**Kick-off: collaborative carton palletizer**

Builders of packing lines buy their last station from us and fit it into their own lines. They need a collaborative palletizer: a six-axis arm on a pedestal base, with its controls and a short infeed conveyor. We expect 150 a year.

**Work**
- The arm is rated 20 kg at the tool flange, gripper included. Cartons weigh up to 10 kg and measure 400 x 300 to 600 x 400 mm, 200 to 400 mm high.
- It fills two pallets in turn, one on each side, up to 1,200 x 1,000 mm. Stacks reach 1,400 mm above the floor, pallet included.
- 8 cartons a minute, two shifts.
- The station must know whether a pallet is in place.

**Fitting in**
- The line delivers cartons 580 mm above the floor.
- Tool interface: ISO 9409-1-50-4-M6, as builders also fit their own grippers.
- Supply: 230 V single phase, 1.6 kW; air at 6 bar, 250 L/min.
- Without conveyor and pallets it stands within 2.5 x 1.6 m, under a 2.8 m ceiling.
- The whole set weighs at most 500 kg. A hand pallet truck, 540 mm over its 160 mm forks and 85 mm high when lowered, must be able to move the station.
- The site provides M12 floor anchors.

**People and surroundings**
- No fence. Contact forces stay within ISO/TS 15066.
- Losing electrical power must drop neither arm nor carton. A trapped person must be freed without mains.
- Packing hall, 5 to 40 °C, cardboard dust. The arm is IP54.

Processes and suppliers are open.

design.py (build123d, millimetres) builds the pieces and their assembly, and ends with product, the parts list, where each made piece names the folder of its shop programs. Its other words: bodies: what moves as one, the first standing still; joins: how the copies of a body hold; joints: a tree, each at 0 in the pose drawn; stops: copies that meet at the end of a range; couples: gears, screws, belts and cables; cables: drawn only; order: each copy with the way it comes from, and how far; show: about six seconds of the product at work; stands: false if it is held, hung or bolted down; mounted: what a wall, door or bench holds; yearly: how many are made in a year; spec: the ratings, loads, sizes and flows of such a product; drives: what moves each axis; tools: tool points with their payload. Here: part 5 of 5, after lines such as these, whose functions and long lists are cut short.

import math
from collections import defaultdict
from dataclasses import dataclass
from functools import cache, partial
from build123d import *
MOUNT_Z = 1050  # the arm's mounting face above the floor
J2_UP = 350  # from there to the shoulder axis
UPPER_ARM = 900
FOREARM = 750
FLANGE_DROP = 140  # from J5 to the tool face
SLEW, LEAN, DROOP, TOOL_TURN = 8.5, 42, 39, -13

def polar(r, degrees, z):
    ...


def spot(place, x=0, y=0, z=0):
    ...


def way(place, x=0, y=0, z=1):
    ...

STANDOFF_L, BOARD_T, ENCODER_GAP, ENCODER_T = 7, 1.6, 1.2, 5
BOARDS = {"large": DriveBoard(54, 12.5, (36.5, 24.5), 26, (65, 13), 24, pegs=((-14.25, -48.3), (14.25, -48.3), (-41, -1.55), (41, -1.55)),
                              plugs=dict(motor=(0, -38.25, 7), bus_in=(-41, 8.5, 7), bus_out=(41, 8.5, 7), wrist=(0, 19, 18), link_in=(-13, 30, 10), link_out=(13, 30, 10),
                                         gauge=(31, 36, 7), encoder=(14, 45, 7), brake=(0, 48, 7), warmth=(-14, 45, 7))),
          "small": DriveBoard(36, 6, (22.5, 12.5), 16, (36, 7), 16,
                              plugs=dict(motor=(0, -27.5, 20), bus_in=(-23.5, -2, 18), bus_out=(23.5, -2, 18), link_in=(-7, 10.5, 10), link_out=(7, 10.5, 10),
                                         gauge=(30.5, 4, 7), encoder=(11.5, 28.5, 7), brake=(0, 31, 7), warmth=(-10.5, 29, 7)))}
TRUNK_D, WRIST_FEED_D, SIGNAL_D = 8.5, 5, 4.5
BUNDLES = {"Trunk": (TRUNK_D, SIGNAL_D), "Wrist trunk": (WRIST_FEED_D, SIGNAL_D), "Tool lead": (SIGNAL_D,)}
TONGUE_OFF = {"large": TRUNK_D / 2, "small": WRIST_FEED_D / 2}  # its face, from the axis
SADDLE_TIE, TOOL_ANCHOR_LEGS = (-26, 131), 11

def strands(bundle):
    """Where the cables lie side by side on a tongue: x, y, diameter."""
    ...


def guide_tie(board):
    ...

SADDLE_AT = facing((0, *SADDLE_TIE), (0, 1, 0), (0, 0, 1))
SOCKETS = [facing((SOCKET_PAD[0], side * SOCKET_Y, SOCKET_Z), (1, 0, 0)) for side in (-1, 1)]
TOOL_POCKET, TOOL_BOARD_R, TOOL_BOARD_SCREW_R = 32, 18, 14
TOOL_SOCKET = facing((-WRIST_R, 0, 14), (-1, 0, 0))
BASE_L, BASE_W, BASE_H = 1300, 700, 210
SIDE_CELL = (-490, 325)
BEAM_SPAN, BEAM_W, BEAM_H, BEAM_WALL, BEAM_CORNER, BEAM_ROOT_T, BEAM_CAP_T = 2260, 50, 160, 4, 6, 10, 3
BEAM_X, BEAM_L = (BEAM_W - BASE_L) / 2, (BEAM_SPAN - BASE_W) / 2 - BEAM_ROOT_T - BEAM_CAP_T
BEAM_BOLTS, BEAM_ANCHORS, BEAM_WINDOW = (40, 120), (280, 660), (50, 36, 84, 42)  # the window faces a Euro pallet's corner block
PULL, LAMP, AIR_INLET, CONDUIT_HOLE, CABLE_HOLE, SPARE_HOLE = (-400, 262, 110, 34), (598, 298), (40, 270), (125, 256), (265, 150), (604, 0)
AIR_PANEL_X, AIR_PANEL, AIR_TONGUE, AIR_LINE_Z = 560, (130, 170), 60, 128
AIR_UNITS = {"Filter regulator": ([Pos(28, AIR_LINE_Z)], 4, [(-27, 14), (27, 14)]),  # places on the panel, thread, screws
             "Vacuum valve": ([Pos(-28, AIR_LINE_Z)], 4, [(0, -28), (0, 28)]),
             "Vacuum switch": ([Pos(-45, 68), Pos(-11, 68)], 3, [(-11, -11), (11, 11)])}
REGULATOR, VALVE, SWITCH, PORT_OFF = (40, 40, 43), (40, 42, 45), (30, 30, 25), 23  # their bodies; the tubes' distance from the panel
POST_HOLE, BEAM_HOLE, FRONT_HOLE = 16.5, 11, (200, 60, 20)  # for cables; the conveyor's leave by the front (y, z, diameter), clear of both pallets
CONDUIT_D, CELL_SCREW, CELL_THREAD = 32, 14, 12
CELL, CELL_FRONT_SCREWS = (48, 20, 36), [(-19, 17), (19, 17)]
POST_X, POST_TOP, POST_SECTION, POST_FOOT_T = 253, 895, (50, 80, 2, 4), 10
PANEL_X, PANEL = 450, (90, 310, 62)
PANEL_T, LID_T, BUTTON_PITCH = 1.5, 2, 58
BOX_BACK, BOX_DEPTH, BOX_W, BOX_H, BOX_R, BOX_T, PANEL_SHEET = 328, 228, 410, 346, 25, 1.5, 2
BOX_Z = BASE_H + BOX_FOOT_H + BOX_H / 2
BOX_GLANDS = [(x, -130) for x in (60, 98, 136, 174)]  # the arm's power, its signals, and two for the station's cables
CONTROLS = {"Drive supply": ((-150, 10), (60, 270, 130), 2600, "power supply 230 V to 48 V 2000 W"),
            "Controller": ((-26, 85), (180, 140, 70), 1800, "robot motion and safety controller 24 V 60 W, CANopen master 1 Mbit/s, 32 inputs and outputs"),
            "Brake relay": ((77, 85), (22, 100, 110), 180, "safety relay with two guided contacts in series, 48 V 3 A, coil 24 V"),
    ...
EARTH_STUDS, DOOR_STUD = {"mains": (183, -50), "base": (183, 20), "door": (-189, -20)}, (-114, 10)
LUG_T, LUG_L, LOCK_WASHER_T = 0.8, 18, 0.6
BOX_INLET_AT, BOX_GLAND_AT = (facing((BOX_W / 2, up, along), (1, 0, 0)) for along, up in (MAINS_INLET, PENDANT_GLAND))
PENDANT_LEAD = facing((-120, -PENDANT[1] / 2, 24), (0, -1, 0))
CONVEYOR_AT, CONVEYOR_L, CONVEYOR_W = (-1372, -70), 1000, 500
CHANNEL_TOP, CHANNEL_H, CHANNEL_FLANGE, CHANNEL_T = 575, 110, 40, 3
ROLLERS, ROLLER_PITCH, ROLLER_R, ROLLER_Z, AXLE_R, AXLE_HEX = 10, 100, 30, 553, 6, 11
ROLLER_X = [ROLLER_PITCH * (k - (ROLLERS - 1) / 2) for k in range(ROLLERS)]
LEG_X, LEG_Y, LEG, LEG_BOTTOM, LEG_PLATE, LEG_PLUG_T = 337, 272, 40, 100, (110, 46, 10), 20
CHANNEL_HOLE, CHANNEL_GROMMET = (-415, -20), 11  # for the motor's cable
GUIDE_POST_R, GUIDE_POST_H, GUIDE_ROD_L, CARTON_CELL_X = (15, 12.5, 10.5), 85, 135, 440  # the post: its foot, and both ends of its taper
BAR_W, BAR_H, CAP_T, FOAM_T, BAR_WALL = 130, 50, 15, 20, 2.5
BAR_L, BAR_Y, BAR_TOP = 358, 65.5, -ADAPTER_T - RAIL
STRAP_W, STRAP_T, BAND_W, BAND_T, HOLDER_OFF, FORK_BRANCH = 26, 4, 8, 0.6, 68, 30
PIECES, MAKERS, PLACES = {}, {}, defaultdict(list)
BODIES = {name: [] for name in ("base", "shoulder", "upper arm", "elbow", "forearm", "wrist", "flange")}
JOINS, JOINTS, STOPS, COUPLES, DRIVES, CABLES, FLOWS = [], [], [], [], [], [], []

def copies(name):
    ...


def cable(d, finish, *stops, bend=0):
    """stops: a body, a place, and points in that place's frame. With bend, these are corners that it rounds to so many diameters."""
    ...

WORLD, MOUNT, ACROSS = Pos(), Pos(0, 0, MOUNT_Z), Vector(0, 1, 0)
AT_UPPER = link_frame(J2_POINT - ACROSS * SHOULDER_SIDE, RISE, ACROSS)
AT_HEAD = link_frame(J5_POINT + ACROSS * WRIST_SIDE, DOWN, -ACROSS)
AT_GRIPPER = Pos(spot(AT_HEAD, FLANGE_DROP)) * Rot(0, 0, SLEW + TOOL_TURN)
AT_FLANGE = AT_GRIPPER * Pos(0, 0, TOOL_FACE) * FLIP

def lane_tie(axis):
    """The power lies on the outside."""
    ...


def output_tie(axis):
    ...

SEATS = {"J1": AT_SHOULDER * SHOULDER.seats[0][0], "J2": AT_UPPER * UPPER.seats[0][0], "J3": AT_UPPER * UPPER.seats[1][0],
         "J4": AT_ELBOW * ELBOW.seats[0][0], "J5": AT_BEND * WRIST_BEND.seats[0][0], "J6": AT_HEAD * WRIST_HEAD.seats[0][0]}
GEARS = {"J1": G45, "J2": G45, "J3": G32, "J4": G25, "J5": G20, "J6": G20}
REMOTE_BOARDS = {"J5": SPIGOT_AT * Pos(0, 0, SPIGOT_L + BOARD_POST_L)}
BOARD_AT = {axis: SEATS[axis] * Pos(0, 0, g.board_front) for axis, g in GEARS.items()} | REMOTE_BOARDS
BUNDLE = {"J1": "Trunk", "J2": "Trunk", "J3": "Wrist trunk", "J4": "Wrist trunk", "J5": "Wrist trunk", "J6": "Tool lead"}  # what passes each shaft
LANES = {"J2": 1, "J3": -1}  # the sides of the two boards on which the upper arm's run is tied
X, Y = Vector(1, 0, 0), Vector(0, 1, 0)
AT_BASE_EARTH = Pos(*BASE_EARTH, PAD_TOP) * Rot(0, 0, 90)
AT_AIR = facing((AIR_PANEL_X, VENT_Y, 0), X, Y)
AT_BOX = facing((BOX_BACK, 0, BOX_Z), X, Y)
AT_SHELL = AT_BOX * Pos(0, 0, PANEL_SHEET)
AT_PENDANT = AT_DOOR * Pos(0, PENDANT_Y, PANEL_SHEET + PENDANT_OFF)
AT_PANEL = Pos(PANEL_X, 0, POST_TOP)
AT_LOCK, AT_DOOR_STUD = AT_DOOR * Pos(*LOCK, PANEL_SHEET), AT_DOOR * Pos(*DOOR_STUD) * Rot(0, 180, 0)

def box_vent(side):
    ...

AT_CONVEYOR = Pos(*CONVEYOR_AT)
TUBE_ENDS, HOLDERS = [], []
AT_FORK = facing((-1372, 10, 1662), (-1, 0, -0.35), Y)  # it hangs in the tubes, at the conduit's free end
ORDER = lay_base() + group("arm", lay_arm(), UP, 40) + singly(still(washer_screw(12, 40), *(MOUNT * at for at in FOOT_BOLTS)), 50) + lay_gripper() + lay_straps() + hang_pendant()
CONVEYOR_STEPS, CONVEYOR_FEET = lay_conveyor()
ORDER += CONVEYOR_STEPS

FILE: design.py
# ================================================================ cables and tubes
# Rails
#   230 V 50 Hz, 10 A: mains inlet > breaker > drive supply and logic supply. The earth goes to its stud on the box, and on from studs of their own to the door, the base and the arm's foot.
#   48 V drives, 40 A: drive supply > 40 A fuse > contactor A > contactor B > inrush limiter > brake chopper > power connector > J1, J2, J3 (2 x 6 mm2) > 15 A fuse on J3's board > J4, J5, J6 (2 x 1.5 mm2).
#     The chopper is on the arm's side of the contactors, so it takes the braking energy when they open too. J3's unfused bus-out plug stays empty.
#   48 V auxiliary, 2 A: drive supply > 2 A fuse > rescue supply > every board's logic and the tool board, which gives the tool socket 24 V 0.75 A. It stays on in a stop.
#   48 V brakes, 2 A: drive supply > 2 A fuse > rescue supply > brake relay, or beside it the brake pulser and the brake release button in series > every board's brake switch > coil, 0.15 A each.
#   24 V, 10 A: logic supply > fan, and rescue supply > controller > pendant, buttons, lamps, valve, vacuum switches, the coils of contactors and brake relay.
#   24 V roller, 6 A: logic supply > 6 A fuse > the third poles of both contactors > motor roller, whose own drive takes a run signal from the controller.
# The signal cable (8 x 0.34 mm2, AWG 22) runs from the controller through every board to the tool board: auxiliary and brake rails, two safe-torque-off channels, and the CAN pair.
# Each joint's drive board feeds its motor (three orange leads) and brake (red), and reads its encoders (grey), torque bridge (white) and winding thermistor (yellow).
#   Phase current, rated and peak, and lead: J1 and J2 39 and 57 A, 6 mm2; J3 14 and 23 A, 2.5 mm2 (large board); J4 8 and 15 A, 1.5 mm2; J5 and J6 6 and 10 A, 1 mm2 (small board).
# Both stop buttons go to the controller's two safety channels. It brakes the arm for 0.3 s at most, then drops the brake relay and both contactors, and watches their mirror contacts.
#   Each contactor's make contact carries one safe-torque-off channel: A takes the gate drivers' supply away, B their enable. None of this passes a drive's processor.
#   The valve stays as it is, so a carton stays held.
# To free someone, the stop is reset and the arm is guided by hand while its motors carry its weight. If the drives or the mains are out, the brake release button is held:
#   its first contact starts the rescue supply, whose battery runs controller, pendant, boards and one brake for 20 minutes; the pendant picks the joint.
#   Its second contact feeds the brake rail through the pulser, which lets the brake open for 50 ms twice a second, whatever a processor asks. The brake stops the joint after each pulse,
#   so at full reach with 20 kg the tool sinks by less than 20 mm a pulse, nobody has to hold its weight, and a helper can push the arm aside.
# Air: inlet > filter regulator > valve > conduit > a nozzle in each bar > silencer > far cap. Two thin tubes bring the bars' vacuum back to the switches under the valve.
#   The conduit's end is free, and swings with the gripper round the wrist's open side. While it is fitted, the controller keeps J4 within 60 degrees and J6 between -150 and 30.
# Its lengths are threaded with their contacts crimped on, which are then snapped into their plugs. The power trunk bends to three times its whole diameter;
# between a tie and its plug the thin cores (2.4 for the wrist's power, 1.3 for signals) fan out, and each bends to three times its own.
HANK_AT, HANK, HANK_TURNS = (430, 285), (115, 45), 6  # the pendant's lead lies coiled on the deck


def at_plug(axis, body, plug, rise=15):
    """Into a plug on a drive board: from so far above it, or along its lane where it lies flat."""
    board = BOARDS[GEARS[axis].board]
    x, y, height = board.plugs[plug]
    approach = [(x, y - 24, BOARD_T + height + 0.3)] if board.pegs and plug.startswith("bus") else [(x, y, BOARD_T + height + rise)]
    return [(body, BOARD_AT[axis], *approach, (x, y, BOARD_T + 4))]


def on_tongue(body, at, bundle, k, *zs):
    """Points in line with a tie, for a bundle's first or last cable."""
    x, y, _ = strands(bundle)[k]
    return [(body, at, *((x, y, z) for z in zs))]


def through_shaft(axis, housing, output, k, before, beyond):
    """From so far before the output's tie, through the hollow shaft, to so far beyond the tie at the back."""
    g, seat, bundle = GEARS[axis], SEATS[axis], BUNDLE[axis]
    first, clocked, off = output_tie(axis), 90 * (axis in REMOTE_BOARDS), -TONGUE_OFF[g.board]
    last = seat * Rot(0, 0, clocked) * (Pos(off, 0, SADDLE_TIE[1]) if clocked else Pos(0, 0, g.board_front) * guide_tie(g.board))
    x, y, _ = way(last.inverse() * first, 1, 0, 0)
    wound = []
    for share in (0, 0.25, 0.5, 0.75, 1):
        at = seat * Rot(0, 0, clocked + (1 - share) * math.degrees(math.atan2(y, x))) * Pos(off, 0, 12 + share * (g.shaft_end - 24))
        wound += on_tongue(output if share < 0.5 else housing, at, bundle, k, 0)
    return on_tongue(output, first, bundle, k, -before) + wound + on_tongue(housing, last, bundle, k, beyond)


def backward(stops):
    return [(body, at, *points[::-1]) for body, at, *points in stops[::-1]]


def lay_trunk(k, finish, into, onward):
    """Power (k 0) or signals (k -1), from the foot to J6; into and onward name its plugs."""
    thick, thin, power = BUNDLES["Trunk"][k], BUNDLES["Wrist trunk"][k], k == 0
    run = partial(cable, bend=3.06)
    board = lambda axis, body, *points: [(body, BOARD_AT[axis], *points)]
    # The power arches from the middle of a large board out over the motor's plug, and swings round into its lane.
    loop = lambda axis, body: board(axis, body, (25, -63, 34), (-43.5, -63, 16), (-43.5, -26, 9)) if power else []
    over = lambda axis, body, side: [] if power else board(axis, body, (side * 31, -22, 24))
    rise = 26 if power else 17
    run(thick, finish, ("base", MOUNT * SOCKETS[k], (0, 0, -10)), *through_shaft("J1", "shoulder", "base", k, 72, rise), *loop("J1", "shoulder"), *at_plug("J1", "shoulder", into))
    up = board("J1", "shoulder", (43.5, -52, 9), (40, -52, 64), (10, 40, 56)) if power else []
    run(thick, finish, *backward(at_plug("J1", "shoulder", onward, 30)), *up, *through_shaft("J2", "upper arm", "shoulder", k, 35, rise), *loop("J2", "upper arm"), *at_plug("J2", "upper arm", into))
    lanes = [on_tongue("upper arm", lane_tie(axis), "Trunk", k, -9 * side, 30 * side) for axis, side in LANES.items()]
    run(thick, finish, *backward(at_plug("J2", "upper arm", onward)), *over("J2", "upper arm", 1), *lanes[0], ("upper arm", AT_UPPER, (UPPER_ARM / 2, -10, 20 + 7 * k)),
        *backward(lanes[1]), *over("J3", "upper arm", -1), *at_plug("J3", "upper arm", into))
    run(thin, finish, *backward(through_shaft("J3", "upper arm", "elbow", k, 30, 22 + 4 * k) + at_plug("J3", "upper arm", "wrist" if power else onward, 12 if power else 16)), *at_plug("J4", "elbow", into, 40))
    run(thin, finish, *backward(through_shaft("J4", "elbow", "forearm", k, 60, 22 + 10 * k) + at_plug("J4", "elbow", onward, 12 if power else 10)), *at_plug("J5", "forearm", into, 60))
    guide = on_tongue("forearm", BOARD_AT["J5"] * guide_tie("small"), "Wrist trunk", k, 22 + 10 * k, -90)
    saddle = on_tongue("forearm", SEATS["J5"] * SADDLE_AT, "Wrist trunk", k, -40)
    run(thin, finish, *backward(at_plug("J5", "forearm", onward, 12 if power else 10)), *guide, *saddle, *backward(through_shaft("J5", "forearm", "wrist", k, 16.5, thin / 2)),
        ("wrist", AT_HEAD, (-55, 44, -9 - 6 * k)), *at_plug("J6", "wrist", into, 8 if power else 14))

def lay_cables():
    grey, black, blue = "grey rubber", "black rubber", "#2a7fd4 plastic"
    terminal = lambda name, dx=0: (CONTROLS[name][0][0] + dx, CONTROLS[name][0][1] - CONTROLS[name][1][1] / 2 + 8, CONTROLS[name][1][2] - 20)
    lifted = lambda p, z=135: (p[0], p[1], z)
    for at, d, (x, y), unit in zip(SOCKETS, (13, 9), BOX_GLANDS, (terminal("Brake chopper", 12), terminal("Controller", -40))):
        side = spot(at)[1]
        cable(d, black, ("base", MOUNT * at, (0, 0, 60), (0, 0, 80)), ("base", WORLD, (268 + side / 3, 34 + side / 2, 1015), (250 + side / 3, 60 + side / 2, 900), (242 + side / 3, 58 + side / 2, 650), (244 + side / 3, 66 + side / 2, 390), (BOX_BACK - 58, x, BOX_Z + y + 12)),
              ("base", AT_BOX, (x, y, -24), (x, y, 25), (x, y + 6, 130), (x, y + 50, 185)), ("base", AT_SHELL, lifted(unit, 165), unit))
    lay_trunk(0, "#7a2a22 rubber", "bus_in", "bus_out")
    lay_trunk(-1, grey, "link_in", "link_out")
    cable(SIGNAL_D, grey, *backward(through_shaft("J6", "wrist", "flange", 0, 4, 12) + at_plug("J6", "wrist", "link_out", 10)), ("flange", AT_FLANGE, (0, 0, TOOL_POCKET - STANDOFF_L - BOARD_T - 4)), bend=3)
    cable(3, grey, ("flange", AT_FLANGE, (-11, 0, TOOL_POCKET - STANDOFF_L - BOARD_T - 3), (-22, 0, spot(TOOL_SOCKET)[2])), ("flange", AT_FLANGE * TOOL_SOCKET, (0, 0, -6)))

    held = lambda body, k: (body, HOLDERS[k], (0, 0, -18), (0, 0, 18))
    cable(CONDUIT_D, black, ("base", WORLD, (*CONDUIT_HOLE, BASE_H - 25), (*CONDUIT_HOLE, BASE_H + 15), (118, 150, 470), (116, 48, 730)), held("base", 0), ("base", WORLD, (235, -45, 955), (340, -108, 1045), (425, -195, 1230)),
          ("shoulder", WORLD, (372, -200, 1402), (212, -243, 1512)), held("upper arm", 1), ("upper arm", AT_UPPER, (430, 22, -104), (585, 35, -104)), held("upper arm", 2), ("upper arm", AT_UPPER, (910, 45, -138), (1058, 56, -56)),
          ("elbow", WORLD, (-792, -280, 2168), (-735, -40, 2120)), held("elbow", 3), held("forearm", 4), ("forearm", WORLD, (-1150, 0, 1735)), ("flange", AT_FORK, (0, 0, -120), (0, 0, -26)))
    for k, (air, sense) in enumerate(TUBE_ENDS):
        side, top = 2 * k - 1, lambda at: ("flange", WORLD, tuple(Vector(spot(AT_GRIPPER * at, z=170)) - X * 30))
        cable(8, black, ("flange", AT_FORK * Rot(0, 35 * side, 0), (0, 0, FORK_BRANCH), (0, 0, FORK_BRANCH + 14)), top(air), ("flange", AT_GRIPPER * air, (0, 0, 45), (0, 0, 8)))
        cable(4, "white plastic", ("flange", AT_FORK, (4 * side, -12, -30), (8 * side, -14, 10)), top(sense), ("flange", AT_GRIPPER * sense, (0, 0, 45), (0, 0, 8)))
    cable(10, blue, ("flange", AT_FORK, (0, 0, -60), (0, 0, -24)))

    # Inside the base, between the deck and the air panel
    (regulator,), (valve,), switches = ([AT_AIR * at for at in places] for places, *_ in AIR_UNITS.values())
    port = lambda at, size, side, *outs: ("base", at, *((side * (size[0] / 2 + out), 0, PORT_OFF) for out in outs))
    rising = lambda dx, dy: ("base", WORLD, (400, 100 + dy, 124), (300, 130 + dy, 124), (230, CONDUIT_HOLE[1] + dy, 142), (CONDUIT_HOLE[0] + dx, CONDUIT_HOLE[1] + dy, 142), (CONDUIT_HOLE[0] + dx, CONDUIT_HOLE[1] + dy, BASE_H - 25))
    cable(10, blue, ("base", WORLD, (*AIR_INLET, BASE_H - 18), (*AIR_INLET, 150), (200, 300, 145)), port(regulator, REGULATOR, 1, 45, 0), bend=3.1)
    cable(10, blue, port(regulator, REGULATOR, -1, 0), port(valve, VALVE, 1, 0))
    cable(10, blue, port(valve, VALVE, -1, 0, 45), rising(0, 4), bend=3.1)
    for k, at in enumerate(switches):
        low = -SWITCH[1] / 2 - 16 - 7 * k
        cable(4, "white plastic", ("base", at, (0, -SWITCH[1] / 2, 12), (0, low, 12)), ("base", WORLD, (AIR_PANEL_X + 12, 116 - 6 * k, spot(at, y=low)[2]), (490, 94 - 6 * k, 60)), rising(5 - 10 * k, -6 - 5 * k), bend=3.1)
        cable(3, black, ("base", at, (0, SWITCH[1] / 2, 20), (0, SWITCH[1] / 2 + 5, 22)), ("base", valve, (12 * (2 * k - 1), -32, 28), (12 * (2 * k - 1), -VALVE[1] / 2, 34)))

    # Inside the control box
    cable(8, black, ("base", AT_SHELL * BOX_INLET_AT, (0, 0, -25), (0, 0, -36)), ("base", AT_SHELL, (160, -112, 95), lifted(terminal("Breaker", 10), 85), terminal("Breaker", 10)))
    red, control = "red rubber", "blue rubber"
    wiring = (("Breaker", "Drive supply", 6, black), ("Breaker", "Logic supply", 5, black), ("Drive supply", "Fuse block", 9, red), ("Fuse block", "Contactor A", 9, red), ("Contactor A", "Contactor B", 9, red),
              ("Contactor B", "Inrush limiter", 9, red), ("Inrush limiter", "Brake chopper", 9, red), ("Logic supply", "Rescue supply", 4, control), ("Logic supply", "Fuse block", 4, control), ("Fuse block", "Rescue supply", 4, red),
              ("Rescue supply", "Controller", 5, control), ("Rescue supply", "Brake relay", 3, red), ("Rescue supply", "Brake pulser", 3, red), ("Brake pulser", "Controller", 3, red),
              ("Brake relay", "Controller", 4, control), ("Controller", "Contactor A", 4, control), ("Controller", "Contactor B", 4, control))
    for k, (a, b, d, finish) in enumerate(wiring):
        p, q, height = terminal(a, 8 - 4 * (k % 3)), terminal(b, 4 * (k % 3) - 8), 140 + 10 * (k % 5)
        cable(d, finish, ("base", AT_SHELL, p, lifted(p, height), lifted(q, height), q))
    for k, finish in enumerate((red, control)):
        start = terminal("Logic supply", 20 + 3 * k)
        cable(2, finish, ("base", AT_SHELL, start, lifted(start, 125), (120, 3 * k, 128)), ("base", box_vent(1), (3 * k, -12, -50), (3 * k, -8, -BOX_T - 31)))
    earth, lug = "#9cc13a rubber", [(0, -LUG_L, 3), (0, -LUG_L - 10, 4)]
    stud = lambda name: ("base", AT_SHELL * Pos(*EARTH_STUDS[name]), *lug, (0, -LUG_L - 22, 16))
    cable(3, earth, stud("mains"), ("base", AT_SHELL * BOX_INLET_AT, (0, 10, -40), (0, 5, -25)))
    cable(3, earth, stud("door"), ("base", AT_SHELL, (-188, -66, 110), (-180, -95, 200)), ("door", AT_DOOR_STUD, (25, -70, 14), *lug[::-1]))
    hank = [(HANK_AT[0] + HANK[0] * math.cos(a), HANK_AT[1] + HANK[1] * math.sin(a), BASE_H + 4 + 1.2 * a) for a in (k * math.pi / 4 for k in range(8 * HANK_TURNS, -2, -1))]
    cable(6, black, ("base", AT_SHELL, terminal("Controller", 80), lifted(terminal("Controller", 80), 125), (150, -80, 145)), ("base", AT_SHELL * BOX_GLAND_AT, (0, 0, -20), (0, 0, 34)),
          ("base", WORLD, *hank[:-1], (560, 235, BASE_H + 5), (605, 215, BASE_H + 5), (636, 120, BASE_H + 6), (638, -50, BASE_H + 7), (636, -80, BASE_H + 9)), ("pendant", AT_PENDANT * PENDANT_LEAD, (0, 0, 85), (0, 0, 50), (0, 0, 0)))

    # From the controller, through a gland and the deck, to the station's lamps, sensors and buttons
    under = BASE_H - 35
    def through_gland(k):
        x, y = BOX_GLANDS[2 + k % 2]
        dx, dy, _ = polar(4.6 * (k < 10), 72 * (k // 2), 0)
        hx, hy, _ = polar(10 * (k < 10), 36 * k, 0)
        return [("base", AT_SHELL, (x + dx, y + dy, 30), (x + dx, y + dy, -26)), ("base", WORLD, *((CABLE_HOLE[0] + hx, CABLE_HOLE[1] + hy, z) for z in (BASE_H + 25, under + 12)))]

    def from_controller(k, d, *points, start=None):
        start, (x, y) = start or terminal("Controller", 25 + 5 * k), BOX_GLANDS[2 + k % 2]
        cable(d, black, ("base", AT_SHELL, start, lifted(start, 120), (x + k - 12, y - 4, 112)), *through_gland(k), ("base", WORLD, *points))

    from_controller(0, 4, (POST_X, 60, under - 20), (POST_X, 0, under + 12), *[(POST_X, 0, z) for z in range(BASE_H + 10, POST_TOP - 60, 120)], (POST_X + 45, 0, POST_TOP - 25), (PANEL_X - 45, 0, POST_TOP - 25), (PANEL_X - 10, 0, POST_TOP - 30))
    for k in (-2, -1, 0, 1):
        cable(3, black, ("base", AT_PANEL, (0, k * BUTTON_PITCH + 4, -38), (0, (k + 0.5) * BUTTON_PITCH, -52), (0, (k + 1) * BUTTON_PITCH - 4, -38)))
    cable(3, earth, stud("base"), ("base", AT_SHELL, (186, -50, 36), (184, -100, 30), (170, -118, 36)), *through_gland(1), ("base", AT_BASE_EARTH, (-20, -70, 18), *lug[::-1]))
    from_controller(2, 4, (310, 176, under - 8), (500, 180, under + 8), *(spot(valve, 8, y, z) for y, z in ((54, 0), (48, 28), (34, 35), (VALVE[1] / 2, 35))))
    for k, side in ((3, 1), (4, -1)):
        from_controller(k, 4, (420, side * 200, under - 20), (LAMP[0] - 15, side * (LAMP[1] - 8), under - 5), (LAMP[0], side * LAMP[1], BASE_H - 10), (LAMP[0], side * LAMP[1], BASE_H + 12))
        run = [(215, side * 205, under - 8), (0, side * 212, under), (-400, side * 205, under - 20)]
        edge = SIDE_CELL[0] + CELL[0] / 2
        from_controller(k + 2, 4, *run, (edge + 30, side * 260, 70), (edge + 32, side * (SIDE_CELL[1] - 22), 32), (edge + 14, side * SIDE_CELL[1], 28), (edge, side * SIDE_CELL[1], 28))
        cell_y = BASE_W / 2 + BEAM_ROOT_T + BEAM_WINDOW[0] + CELL[0] / 2  # the far end, to which the cable turns back
        from_controller(k + 4, 4, *[(x, y + side * 8, z) for x, y, z in run], (BEAM_X + 10, side * 280, BEAM_H / 2), (BEAM_X, side * 335, BEAM_H / 2), (BEAM_X, side * 372, BEAM_H / 2), *((BEAM_X, side * (cell_y + out), z) for out, z in ((25, 80), (52, 53), (25, 26), (0, 26))))
    motor = spot(AT_CONVEYOR, ROLLER_X[ROLLERS // 2], CONVEYOR_W / 2 + 14, ROLLER_Z)
    hole = spot(AT_CONVEYOR, -CHANNEL_HOLE[0], CONVEYOR_W / 2 - CHANNEL_HOLE[1], CHANNEL_TOP - CHANNEL_H)
    leg = spot(AT_CONVEYOR, LEG_X + LEG / 2 + 10, LEG_Y + 32, 0)

    def to_conveyor(dy):
        y, z = FRONT_HOLE[0] + dy, FRONT_HOLE[1]
        return [(215, 190 + dy, under - 8), (0, 196 + dy, under), (-400, 190 + dy, under - 20), (-590, y, z + 8), (20 - BASE_L / 2, y, z), (-BASE_L / 2 - 15, y, z), (-BASE_L / 2 - 70, y, 14), (-800, y + 10, 4),
                (leg[0] + 60, leg[1] + dy, 4), (leg[0] + 6, leg[1] + dy - 10, 70), *[(leg[0], leg[1] + dy - 24, z) for z in (140, 260, 340, 380)]]

    from_controller(9, 4, *to_conveyor(-2.1), (*hole[:2], hole[2] - 16), (*hole[:2], hole[2] + 14), (hole[0] - 60, hole[1], ROLLER_Z - 35),
                    (motor[0] + 40, motor[1] + 12, ROLLER_Z - 8), (motor[0] + 6, motor[1] + 12, ROLLER_Z), tuple(motor), start=terminal("Contactor B", 16))
    cell = spot(AT_CONVEYOR, CARTON_CELL_X, LEG_Y + 10, CHANNEL_TOP + 14)
    from_controller(10, 4, *to_conveyor(2.1), (leg[0] + 20, leg[1] - 4, 460), (cell[0] - 10, cell[1] + 18, CHANNEL_TOP - 5), tuple(cell))


lay_cables()


# ================================================================ the work it does
def reaching(radius, height):
    """J2, J3 and J5 that put the wrist so far out and the foam so high, with the tool plumb."""
    up = height + FOAM_T + BAR_H - BAR_TOP + FLANGE_DROP - MOUNT_Z - J2_UP
    span = math.hypot(radius, up)
    lean = math.degrees(math.atan2(radius, up) - math.acos((UPPER_ARM ** 2 + span ** 2 - FOREARM ** 2) / (2 * UPPER_ARM * span)))
    bend = 180 - math.degrees(math.acos((UPPER_ARM ** 2 + FOREARM ** 2 - span ** 2) / (2 * UPPER_ARM * FOREARM)))
    j2, j3 = LEAN - lean, 90 + DROOP - LEAN - bend
    return {"J2": round(j2, 1), "J3": round(j3, 1), "J5": round(-j2 - j3, 1)}


FEED = f"roller {ROLLERS // 2 + 1}"
SHOW = [{"move": {**reaching(1180, 880), FEED: 540}, "seconds": 1.2},  # down onto the carton that the conveyor brings
        {"move": {**reaching(1100, 1300), "J4": 12}, "seconds": 0.8},
        {"move": {**reaching(950, 1100), "J1": 90, "J4": 0, "J6": -85}, "seconds": 1.3},  # over the near pallet
        {"move": reaching(950, 620), "seconds": 0.8},
        {"move": {**reaching(1100, 1300), "J1": 0, "J6": 0, FEED: 1080}, "seconds": 1.3},
        {"move": {**reaching(1000, 1000), "J1": -90, "J4": 0, "J6": -85}, "seconds": 1.3},  # over the far pallet
        {"move": {"J1": 0, "J2": 0, "J3": 0, "J5": 0, "J6": 0}, "seconds": 1.3}]


if __name__ == "__main__":
    assembly = Compound(children=[
        *copies("Base side"),  # Base side
        *copies("Base front"),  # Base front
        *copies("Base rear"),  # Base rear
        *copies("Fork tunnel"),  # Fork tunnel
        *copies("Front floor"),  # Front floor
        *copies("Middle floor"),  # Middle floor
        *copies("Rear floor"),  # Rear floor
        *copies("Column pad"),  # Column pad
        *copies("Top frame"),  # Top frame
        *copies("Floor bracket"),  # Floor bracket
        *copies("Air panel"),  # Air panel
        *copies("Beam root"),  # Beam root
        *copies("Stop beam"),  # Stop beam
        *copies("Beam cap"),  # Beam cap
        *copies("Cell tab"),  # Cell tab
        *copies("Photocell"),  # Photocell
        *copies("Screw M4x25"),  # Screw M4x25
        *copies("Screw M10x16"),  # Screw M10x16
        *copies("Grommet 11x6"),  # Grommet 11x6
        *copies("Window frame"),  # Window frame
        *copies("Countersunk screw M3x8"),  # Countersunk screw M3x8
        *copies("Grommet 20x6"),  # Grommet 20x6
        *copies("Filter regulator"),  # Filter regulator
        *copies("Screw M4x8"),  # Screw M4x8
        *copies("Vacuum valve"),  # Vacuum valve
        *copies("Screw M4x20"),  # Screw M4x20
        *copies("Vacuum switch"),  # Vacuum switch
        *copies("Screw M3x30"),  # Screw M3x30
        *copies("Louvre"),  # Louvre
        *copies("Earth lock washer"),  # Earth lock washer
        *copies("Earth lug"),  # Earth lug
        *copies("Screw M5x10"),  # Screw M5x10
        *copies("Column"),  # Column
        *copies("Column foot"),  # Column foot
        *copies("Column head"),  # Column head
        *copies("Column top"),  # Column top
        *copies("Grommet 25x6"),  # Grommet 25x6
        *copies("Dowel 8x20"),  # Dowel 8x20
        *copies("Screw M12x40"),  # Screw M12x40
        *copies("Screw M16x40"),  # Screw M16x40
        *copies("Front deck"),  # Front deck
        *copies("Deck pull"),  # Deck pull
        *copies("Rear deck"),  # Rear deck
        *copies("Grommet 40x6"),  # Grommet 40x6
        *copies("Grommet 16.5x6"),  # Grommet 16.5x6
        *copies("Deck hatch"),  # Deck hatch
        *copies("Lamp base"),  # Lamp base
        *copies("Lamp lens"),  # Lamp lens
        *copies("Lock nut M16"),  # Lock nut M16
        *copies("Air inlet"),  # Air inlet
        *copies("Post foot"),  # Post foot
        *copies("Post"),  # Post
        *copies("Post arm"),  # Post arm
        *copies("Button box"),  # Button box
        *copies("Push button"),  # Push button
        *copies("Selector"),  # Selector
        *copies("Stop button"),  # Stop button
        *copies("Stop guard"),  # Stop guard
        *copies("Grommet 20x1.5"),  # Grommet 20x1.5
        *copies("Lock nut M22"),  # Lock nut M22
        *copies("Brake release button"),  # Brake release button
        *copies("Button lid"),  # Button lid
        *copies("Tapping screw"),  # Tapping screw
        *copies("Screw M8x16"),  # Screw M8x16
        *copies("Box shell"),  # Box shell
        *copies("Box back"),  # Box back
        *copies("Lock keeper"),  # Lock keeper
        *copies("Box foot"),  # Box foot
        *copies("Screw M6x10"),  # Screw M6x10
        *copies("Cable gland"),  # Cable gland
        *copies("Mains inlet"),  # Mains inlet
        *copies("Earth stud"),  # Earth stud
        *copies("Nut M5"),  # Nut M5
        *copies("Drive supply"),  # Drive supply
        *copies("Controller"),  # Controller
        *copies("Brake relay"),  # Brake relay
        *copies("Brake pulser"),  # Brake pulser
        *copies("Rescue supply"),  # Rescue supply
        *copies("Brake chopper"),  # Brake chopper
        *copies("Logic supply"),  # Logic supply
        *copies("Fuse block"),  # Fuse block
        *copies("Contactor A"),  # Contactor A
        *copies("Contactor B"),  # Contactor B
        *copies("Inrush limiter"),  # Inrush limiter
        *copies("Breaker"),  # Breaker
        *copies("Filter fan"),  # Filter fan
        *copies("Vent 110"),  # Vent 110
        *copies("Rating plate"),  # Rating plate
        *copies("Handle plate"),  # Handle plate
        *copies("Handle grip"),  # Handle grip
        *copies("Door seal"),  # Door seal
        *copies("Door rim"),  # Door rim
        *copies("Door"),  # Door
        *copies("Door lock"),  # Door lock
        *copies("Lock insert"),  # Lock insert
        *copies("Lock cam"),  # Lock cam
        *copies("Cam washer"),  # Cam washer
        *copies("Pendant bracket"),  # Pendant bracket
        *copies("Weld nut"),  # Weld nut
        *copies("Box hinge leaf"),  # Box hinge leaf
        *copies("Door hinge leaf"),  # Door hinge leaf
        *copies("Hinge pin"),  # Hinge pin
        *copies("Screw M6x12"),  # Screw M6x12
        *copies("Column cover"),  # Column cover
        *copies("Countersunk screw M4x12"),  # Countersunk screw M4x12
        *copies("Countersunk screw M5x12"),  # Countersunk screw M5x12
        *copies("Foot"),  # Foot
        *copies("Shoulder"),  # Shoulder
        *copies("Upper arm"),  # Upper arm
        *copies("Elbow"),  # Elbow
        *copies("Wrist bend"),  # Wrist bend
        *copies("Wrist housing"),  # Wrist housing
        *copies("Forearm tube"),  # Forearm tube
        *copies("Forearm collar"),  # Forearm collar
        *copies("Red ring"),  # Red ring
        *copies("Countersunk screw M6x16"),  # Countersunk screw M6x16
        *copies("Tool flange"),  # Tool flange
        *copies("Tool board"),  # Tool board
        *copies("Tool socket"),  # Tool socket
        *copies("Power connector"),  # Power connector
        *copies("Signal connector"),  # Signal connector
        *copies("Board plate"),  # Board plate
        *copies("Board post"),  # Board post
        *copies("Heat pad small"),  # Heat pad small
        *copies("Drive board small"),  # Drive board small
        *copies("Trunk guide small"),  # Trunk guide small
        *copies("Screw M3x6"),  # Screw M3x6
        *copies("Screw M3x8"),  # Screw M3x8
        *copies("Wrist trunk tie"),  # Wrist trunk tie
        *copies("Outer race 45"),  # Outer race 45
        *copies("Inner race 45"),  # Inner race 45
        *copies("Output flange 45"),  # Output flange 45
        *copies("Hollow shaft 45"),  # Hollow shaft 45
        *copies("Cable sleeve 45"),  # Cable sleeve 45
        *copies("Flexspline 45"),  # Flexspline 45
        *copies("Screw M12x25"),  # Screw M12x25
        *copies("Spring pin 6x16"),  # Spring pin 6x16
        *copies("O-ring 104x2"),  # O-ring 104x2
        *copies("O-ring 140x2"),  # O-ring 140x2
        *copies("Torque ring 45"),  # Torque ring 45
        *copies("Strain gauge 45"),  # Strain gauge 45
        *copies("Circular spline 45"),  # Circular spline 45
        *copies("Screw M6x20"),  # Screw M6x20
        *copies("Motor housing 45"),  # Motor housing 45
        *copies("Lead grommet 45"),  # Lead grommet 45
        *copies("O-ring 162x2"),  # O-ring 162x2
        *copies("Dowel 4x10"),  # Dowel 4x10
        *copies("Bearing 6812 inner"),  # Bearing 6812 inner
        *copies("Bearing 6812 outer"),  # Bearing 6812 outer
        *copies("Bearing 6810 inner"),  # Bearing 6810 inner
        *copies("Bearing 6810 outer"),  # Bearing 6810 outer
        *copies("Snap ring 45"),  # Snap ring 45
        *copies("Rotor shaft 45"),  # Rotor shaft 45
        *copies("Gear seal 45"),  # Gear seal 45
        *copies("Shaft seal 45"),  # Shaft seal 45
        *copies("Wave generator 45"),  # Wave generator 45
        *copies("Screw M4x12"),  # Screw M4x12
        *copies("Rotor 45"),  # Rotor 45
        *copies("Stator 45"),  # Stator 45
        *copies("Set screw M4x8"),  # Set screw M4x8
        *copies("End shield 45"),  # End shield 45
        *copies("Preload spring 45"),  # Preload spring 45
        *copies("Brake body 45"),  # Brake body 45
        *copies("Brake disc 45"),  # Brake disc 45
        *copies("Screw M3x12"),  # Screw M3x12
        *copies("Encoder reader 45"),  # Encoder reader 45
        *copies("Standoff"),  # Standoff
        *copies("Screw M6x40"),  # Screw M6x40
        *copies("Screw M6x55"),  # Screw M6x55
        *copies("Lip seal 45"),  # Lip seal 45
        *copies("Dowel 8x16"),  # Dowel 8x16
        *copies("Motor encoder ring 45"),  # Motor encoder ring 45
        *copies("Set screw M3x5"),  # Set screw M3x5
        *copies("Output encoder ring 45"),  # Output encoder ring 45
        *copies("Board carrier 45"),  # Board carrier 45
        *copies("Heat pad large"),  # Heat pad large
        *copies("Drive board large"),  # Drive board large
        *copies("Trunk guide large"),  # Trunk guide large
        *copies("Trunk tie"),  # Trunk tie
        *copies("Trunk anchor large"),  # Trunk anchor large
        *copies("Outer race 32"),  # Outer race 32
        *copies("Inner race 32"),  # Inner race 32
        *copies("Output flange 32"),  # Output flange 32
        *copies("Hollow shaft 32"),  # Hollow shaft 32
        *copies("Cable sleeve 32"),  # Cable sleeve 32
        *copies("Flexspline 32"),  # Flexspline 32
        *copies("Screw M8x20"),  # Screw M8x20
        *copies("Spring pin 5x14"),  # Spring pin 5x14
        *copies("O-ring 78x2"),  # O-ring 78x2
        *copies("O-ring 106x2"),  # O-ring 106x2
        *copies("Torque ring 32"),  # Torque ring 32
        *copies("Strain gauge 32"),  # Strain gauge 32
        *copies("Circular spline 32"),  # Circular spline 32
        *copies("Screw M5x16"),  # Screw M5x16
        *copies("Motor housing 32"),  # Motor housing 32
        *copies("Lead grommet 32"),  # Lead grommet 32
        *copies("O-ring 120x2"),  # O-ring 120x2
        *copies("Bearing 6709 inner"),  # Bearing 6709 inner
        *copies("Bearing 6709 outer"),  # Bearing 6709 outer
        *copies("Snap ring 32"),  # Snap ring 32
        *copies("Rotor shaft 32"),  # Rotor shaft 32
        *copies("Gear seal 32"),  # Gear seal 32
        *copies("Shaft seal 32"),  # Shaft seal 32
        *copies("Wave generator 32"),  # Wave generator 32
        *copies("Screw M3x10"),  # Screw M3x10
        *copies("Rotor 32"),  # Rotor 32
        *copies("Stator 32"),  # Stator 32
        *copies("End shield 32"),  # End shield 32
        *copies("Preload spring 32"),  # Preload spring 32
        *copies("Brake body 32"),  # Brake body 32
        *copies("Brake disc 32"),  # Brake disc 32
        *copies("Encoder reader 32"),  # Encoder reader 32
        *copies("Screw M5x35"),  # Screw M5x35
        *copies("Screw M5x45"),  # Screw M5x45
        *copies("Lip seal 32"),  # Lip seal 32
        *copies("Dowel 6x12"),  # Dowel 6x12
        *copies("Motor encoder ring 32"),  # Motor encoder ring 32
        *copies("Output encoder ring 32"),  # Output encoder ring 32
        *copies("Board carrier 32"),  # Board carrier 32
        *copies("Outer race 25"),  # Outer race 25
        *copies("Inner race 25"),  # Inner race 25
        *copies("Output flange 25"),  # Output flange 25
        *copies("Hollow shaft 25"),  # Hollow shaft 25
        *copies("Cable sleeve 25"),  # Cable sleeve 25
        *copies("Flexspline 25"),  # Flexspline 25
        *copies("Screw M6x16"),  # Screw M6x16
        *copies("Spring pin 4x12"),  # Spring pin 4x12
        *copies("O-ring 62x2"),  # O-ring 62x2
        *copies("O-ring 86x2"),  # O-ring 86x2
        *copies("Torque ring 25"),  # Torque ring 25
        *copies("Strain gauge 25"),  # Strain gauge 25
        *copies("Circular spline 25"),  # Circular spline 25
        *copies("Motor housing 25"),  # Motor housing 25
        *copies("Lead grommet 25"),  # Lead grommet 25
        *copies("O-ring 98x2"),  # O-ring 98x2
        *copies("Bearing 6808 inner"),  # Bearing 6808 inner
        *copies("Bearing 6808 outer"),  # Bearing 6808 outer
        *copies("Bearing 6707 inner"),  # Bearing 6707 inner
        *copies("Bearing 6707 outer"),  # Bearing 6707 outer
        *copies("Snap ring 25"),  # Snap ring 25
        *copies("Rotor shaft 25"),  # Rotor shaft 25
        *copies("Gear seal 25"),  # Gear seal 25
        *copies("Shaft seal 25"),  # Shaft seal 25
        *copies("Wave generator 25"),  # Wave generator 25
        *copies("Rotor 25"),  # Rotor 25
        *copies("Stator 25"),  # Stator 25
        *copies("End shield 25"),  # End shield 25
        *copies("Preload spring 25"),  # Preload spring 25
        *copies("Brake body 25"),  # Brake body 25
        *copies("Brake disc 25"),  # Brake disc 25
        *copies("Encoder reader 25"),  # Encoder reader 25
        *copies("Screw M4x35"),  # Screw M4x35
        *copies("Lip seal 25"),  # Lip seal 25
        *copies("Dowel 5x10"),  # Dowel 5x10
        *copies("Motor encoder ring 25"),  # Motor encoder ring 25
        *copies("Output encoder ring 25"),  # Output encoder ring 25
        *copies("Board carrier 25"),  # Board carrier 25
        *copies("Trunk anchor small"),  # Trunk anchor small
        *copies("Outer race 20"),  # Outer race 20
        *copies("Inner race 20"),  # Inner race 20
        *copies("Output flange 20"),  # Output flange 20
        *copies("Hollow shaft 20"),  # Hollow shaft 20
        *copies("Cable sleeve 20"),  # Cable sleeve 20
        *copies("Flexspline 20"),  # Flexspline 20
        *copies("Screw M5x12"),  # Screw M5x12
        *copies("Spring pin 3x10"),  # Spring pin 3x10
        *copies("O-ring 48x2"),  # O-ring 48x2
        *copies("O-ring 68x2"),  # O-ring 68x2
        *copies("Torque ring 20"),  # Torque ring 20
        *copies("Strain gauge 20"),  # Strain gauge 20
        *copies("Circular spline 20"),  # Circular spline 20
        *copies("Motor housing 20"),  # Motor housing 20
        *copies("Lead grommet 20"),  # Lead grommet 20
        *copies("O-ring 76x2"),  # O-ring 76x2
        *copies("Bearing 6706 inner"),  # Bearing 6706 inner
        *copies("Bearing 6706 outer"),  # Bearing 6706 outer
        *copies("Snap ring 20"),  # Snap ring 20
        *copies("Rotor shaft 20"),  # Rotor shaft 20
        *copies("Gear seal 20"),  # Gear seal 20
        *copies("Shaft seal 20"),  # Shaft seal 20
        *copies("Wave generator 20"),  # Wave generator 20
        *copies("Rotor 20"),  # Rotor 20
        *copies("Stator 20"),  # Stator 20
        *copies("End shield 20"),  # End shield 20
        *copies("Preload spring 20"),  # Preload spring 20
        *copies("Brake body 20"),  # Brake body 20
        *copies("Brake disc 20"),  # Brake disc 20
        *copies("Encoder reader 20"),  # Encoder reader 20
        *copies("Screw M4x30"),  # Screw M4x30
        *copies("Lip seal 20"),  # Lip seal 20
        *copies("Dowel 4x8"),  # Dowel 4x8
        *copies("Motor encoder ring 20"),  # Motor encoder ring 20
        *copies("Output encoder ring 20"),  # Output encoder ring 20
        *copies("Trunk saddle"),  # Trunk saddle
        *copies("Board carrier 20"),  # Board carrier 20
        *copies("Tool lead tie"),  # Tool lead tie
        *copies("Washer screw M8x45"),  # Washer screw M8x45
        *copies("Washer screw M6x40"),  # Washer screw M6x40
        *copies("Washer screw M5x30"),  # Washer screw M5x30
        *copies("Washer screw M4x30"),  # Washer screw M4x30
        *copies("Tool lead anchor"),  # Tool lead anchor
        *copies("Screw M3x20"),  # Screw M3x20
        *copies("Screw M4x50"),  # Screw M4x50
        *copies("Shoulder gasket"),  # Shoulder gasket
        *copies("Shoulder cover"),  # Shoulder cover
        *copies("Lower arm gasket"),  # Lower arm gasket
        *copies("Lower arm cover"),  # Lower arm cover
        *copies("Top arm gasket"),  # Top arm gasket
        *copies("Top arm cover"),  # Top arm cover
        *copies("Elbow gasket"),  # Elbow gasket
        *copies("Elbow cover"),  # Elbow cover
        *copies("Forearm gasket"),  # Forearm gasket
        *copies("Forearm cover"),  # Forearm cover
        *copies("Wrist gasket"),  # Wrist gasket
        *copies("Wrist cover"),  # Wrist cover
        *copies("Washer screw M12x40"),  # Washer screw M12x40
        *copies("Adapter plate"),  # Adapter plate
        *copies("Slot nut"),  # Slot nut
        *copies("Corner bracket"),  # Corner bracket
        *copies("Port plug"),  # Port plug
        *copies("Gripper bar"),  # Gripper bar
        *copies("Ejector"),  # Ejector
        *copies("Ejector ring 12"),  # Ejector ring 12
        *copies("Ejector ring 20"),  # Ejector ring 20
        *copies("Ejector ring 19"),  # Ejector ring 19
        *copies("Slot cover"),  # Slot cover
        *copies("Silencer"),  # Silencer
        *copies("Set screw M10x6"),  # Set screw M10x6
        *copies("Inlet cap"),  # Inlet cap
        *copies("Cap gasket"),  # Cap gasket
        *copies("Screw M5x20"),  # Screw M5x20
        *copies("Air fitting"),  # Air fitting
        *copies("Sense fitting"),  # Sense fitting
        *copies("End cap"),  # End cap
        *copies("Foam pad"),  # Foam pad
        *copies("Cross rail"),  # Cross rail
        *copies("Rail cap"),  # Rail cap
        *copies("Screw M8x25"),  # Screw M8x25
        *copies("Column strap"),  # Column strap
        *copies("Lower strap"),  # Lower strap
        *copies("Lower band"),  # Lower band
        *copies("Lower band bolt"),  # Lower band bolt
        *copies("Top strap"),  # Top strap
        *copies("Top band"),  # Top band
        *copies("Top band bolt"),  # Top band bolt
        *copies("Elbow strap"),  # Elbow strap
        *copies("Elbow band"),  # Elbow band
        *copies("Elbow band bolt"),  # Elbow band bolt
        *copies("Forearm strap"),  # Forearm strap
        *copies("Forearm band"),  # Forearm band
        *copies("Forearm band bolt"),  # Forearm band bolt
        *copies("Tube fork"),  # Tube fork
        *copies("Pendant"),  # Pendant
        *copies("Pendant screen"),  # Pendant screen
        *copies("Pendant stop"),  # Pendant stop
        *copies("Pendant top"),  # Pendant top
        *copies("Pendant boot"),  # Pendant boot
        *copies("Channel"),  # Channel
        *copies("Roller axle"),  # Roller axle
        *copies("Roller tube"),  # Roller tube
        *copies("Motor roller axle"),  # Motor roller axle
        *copies("Motor roller tube"),  # Motor roller tube
        *copies("Nut M10"),  # Nut M10
        *copies("Round belt"),  # Round belt
        *copies("End bar"),  # End bar
        *copies("Leg tie"),  # Leg tie
        *copies("Leg"),  # Leg
        *copies("Leg plug"),  # Leg plug
        *copies("Leg top"),  # Leg top
        *copies("Foot pad"),  # Foot pad
        *copies("Foot stem"),  # Foot stem
        *copies("Nut M16"),  # Nut M16
        *copies("Screw M8x12"),  # Screw M8x12
        *copies("Guide post"),  # Guide post
        *copies("Guide rail"),  # Guide rail
        *copies("Guide rod"),  # Guide rod
        *copies("Rail end"),  # Rail end
        *copies("Wing screw"),  # Wing screw
        *copies("Grommet 11x3"),  # Grommet 11x3
        *copies("Side cover"),  # Side cover
    ])

product = {
    "name": "Collaborative carton palletizer, six axes, 20 kg",
    "yearly": 150,
    "pieces": PIECES,
    "bodies": BODIES,
    "joins": JOINS,
    "joints": JOINTS,
    "stops": STOPS,
    "couples": COUPLES,
    "drives": DRIVES,
    "tools": [{"on": "Tool flange-1", "at": spot(AT_GRIPPER), "payload_kg": 20}],
    "cables": CABLES,
    "order": ORDER,
    "show": SHOW,
    "stands": False,
    # Brackets and beams take the site's M12 anchors. The conveyor only stands on the floor, on its four feet
    "mounted": ["Floor bracket-1", "Floor bracket-2", "Stop beam-1", "Stop beam-2", *CONVEYOR_FEET],
    "spec": {"grams": 430000, "volts": 230, "watts": 1600, "mates": [["Tool flange-1", "PCD 50"]], "flows": FLOWS},
}
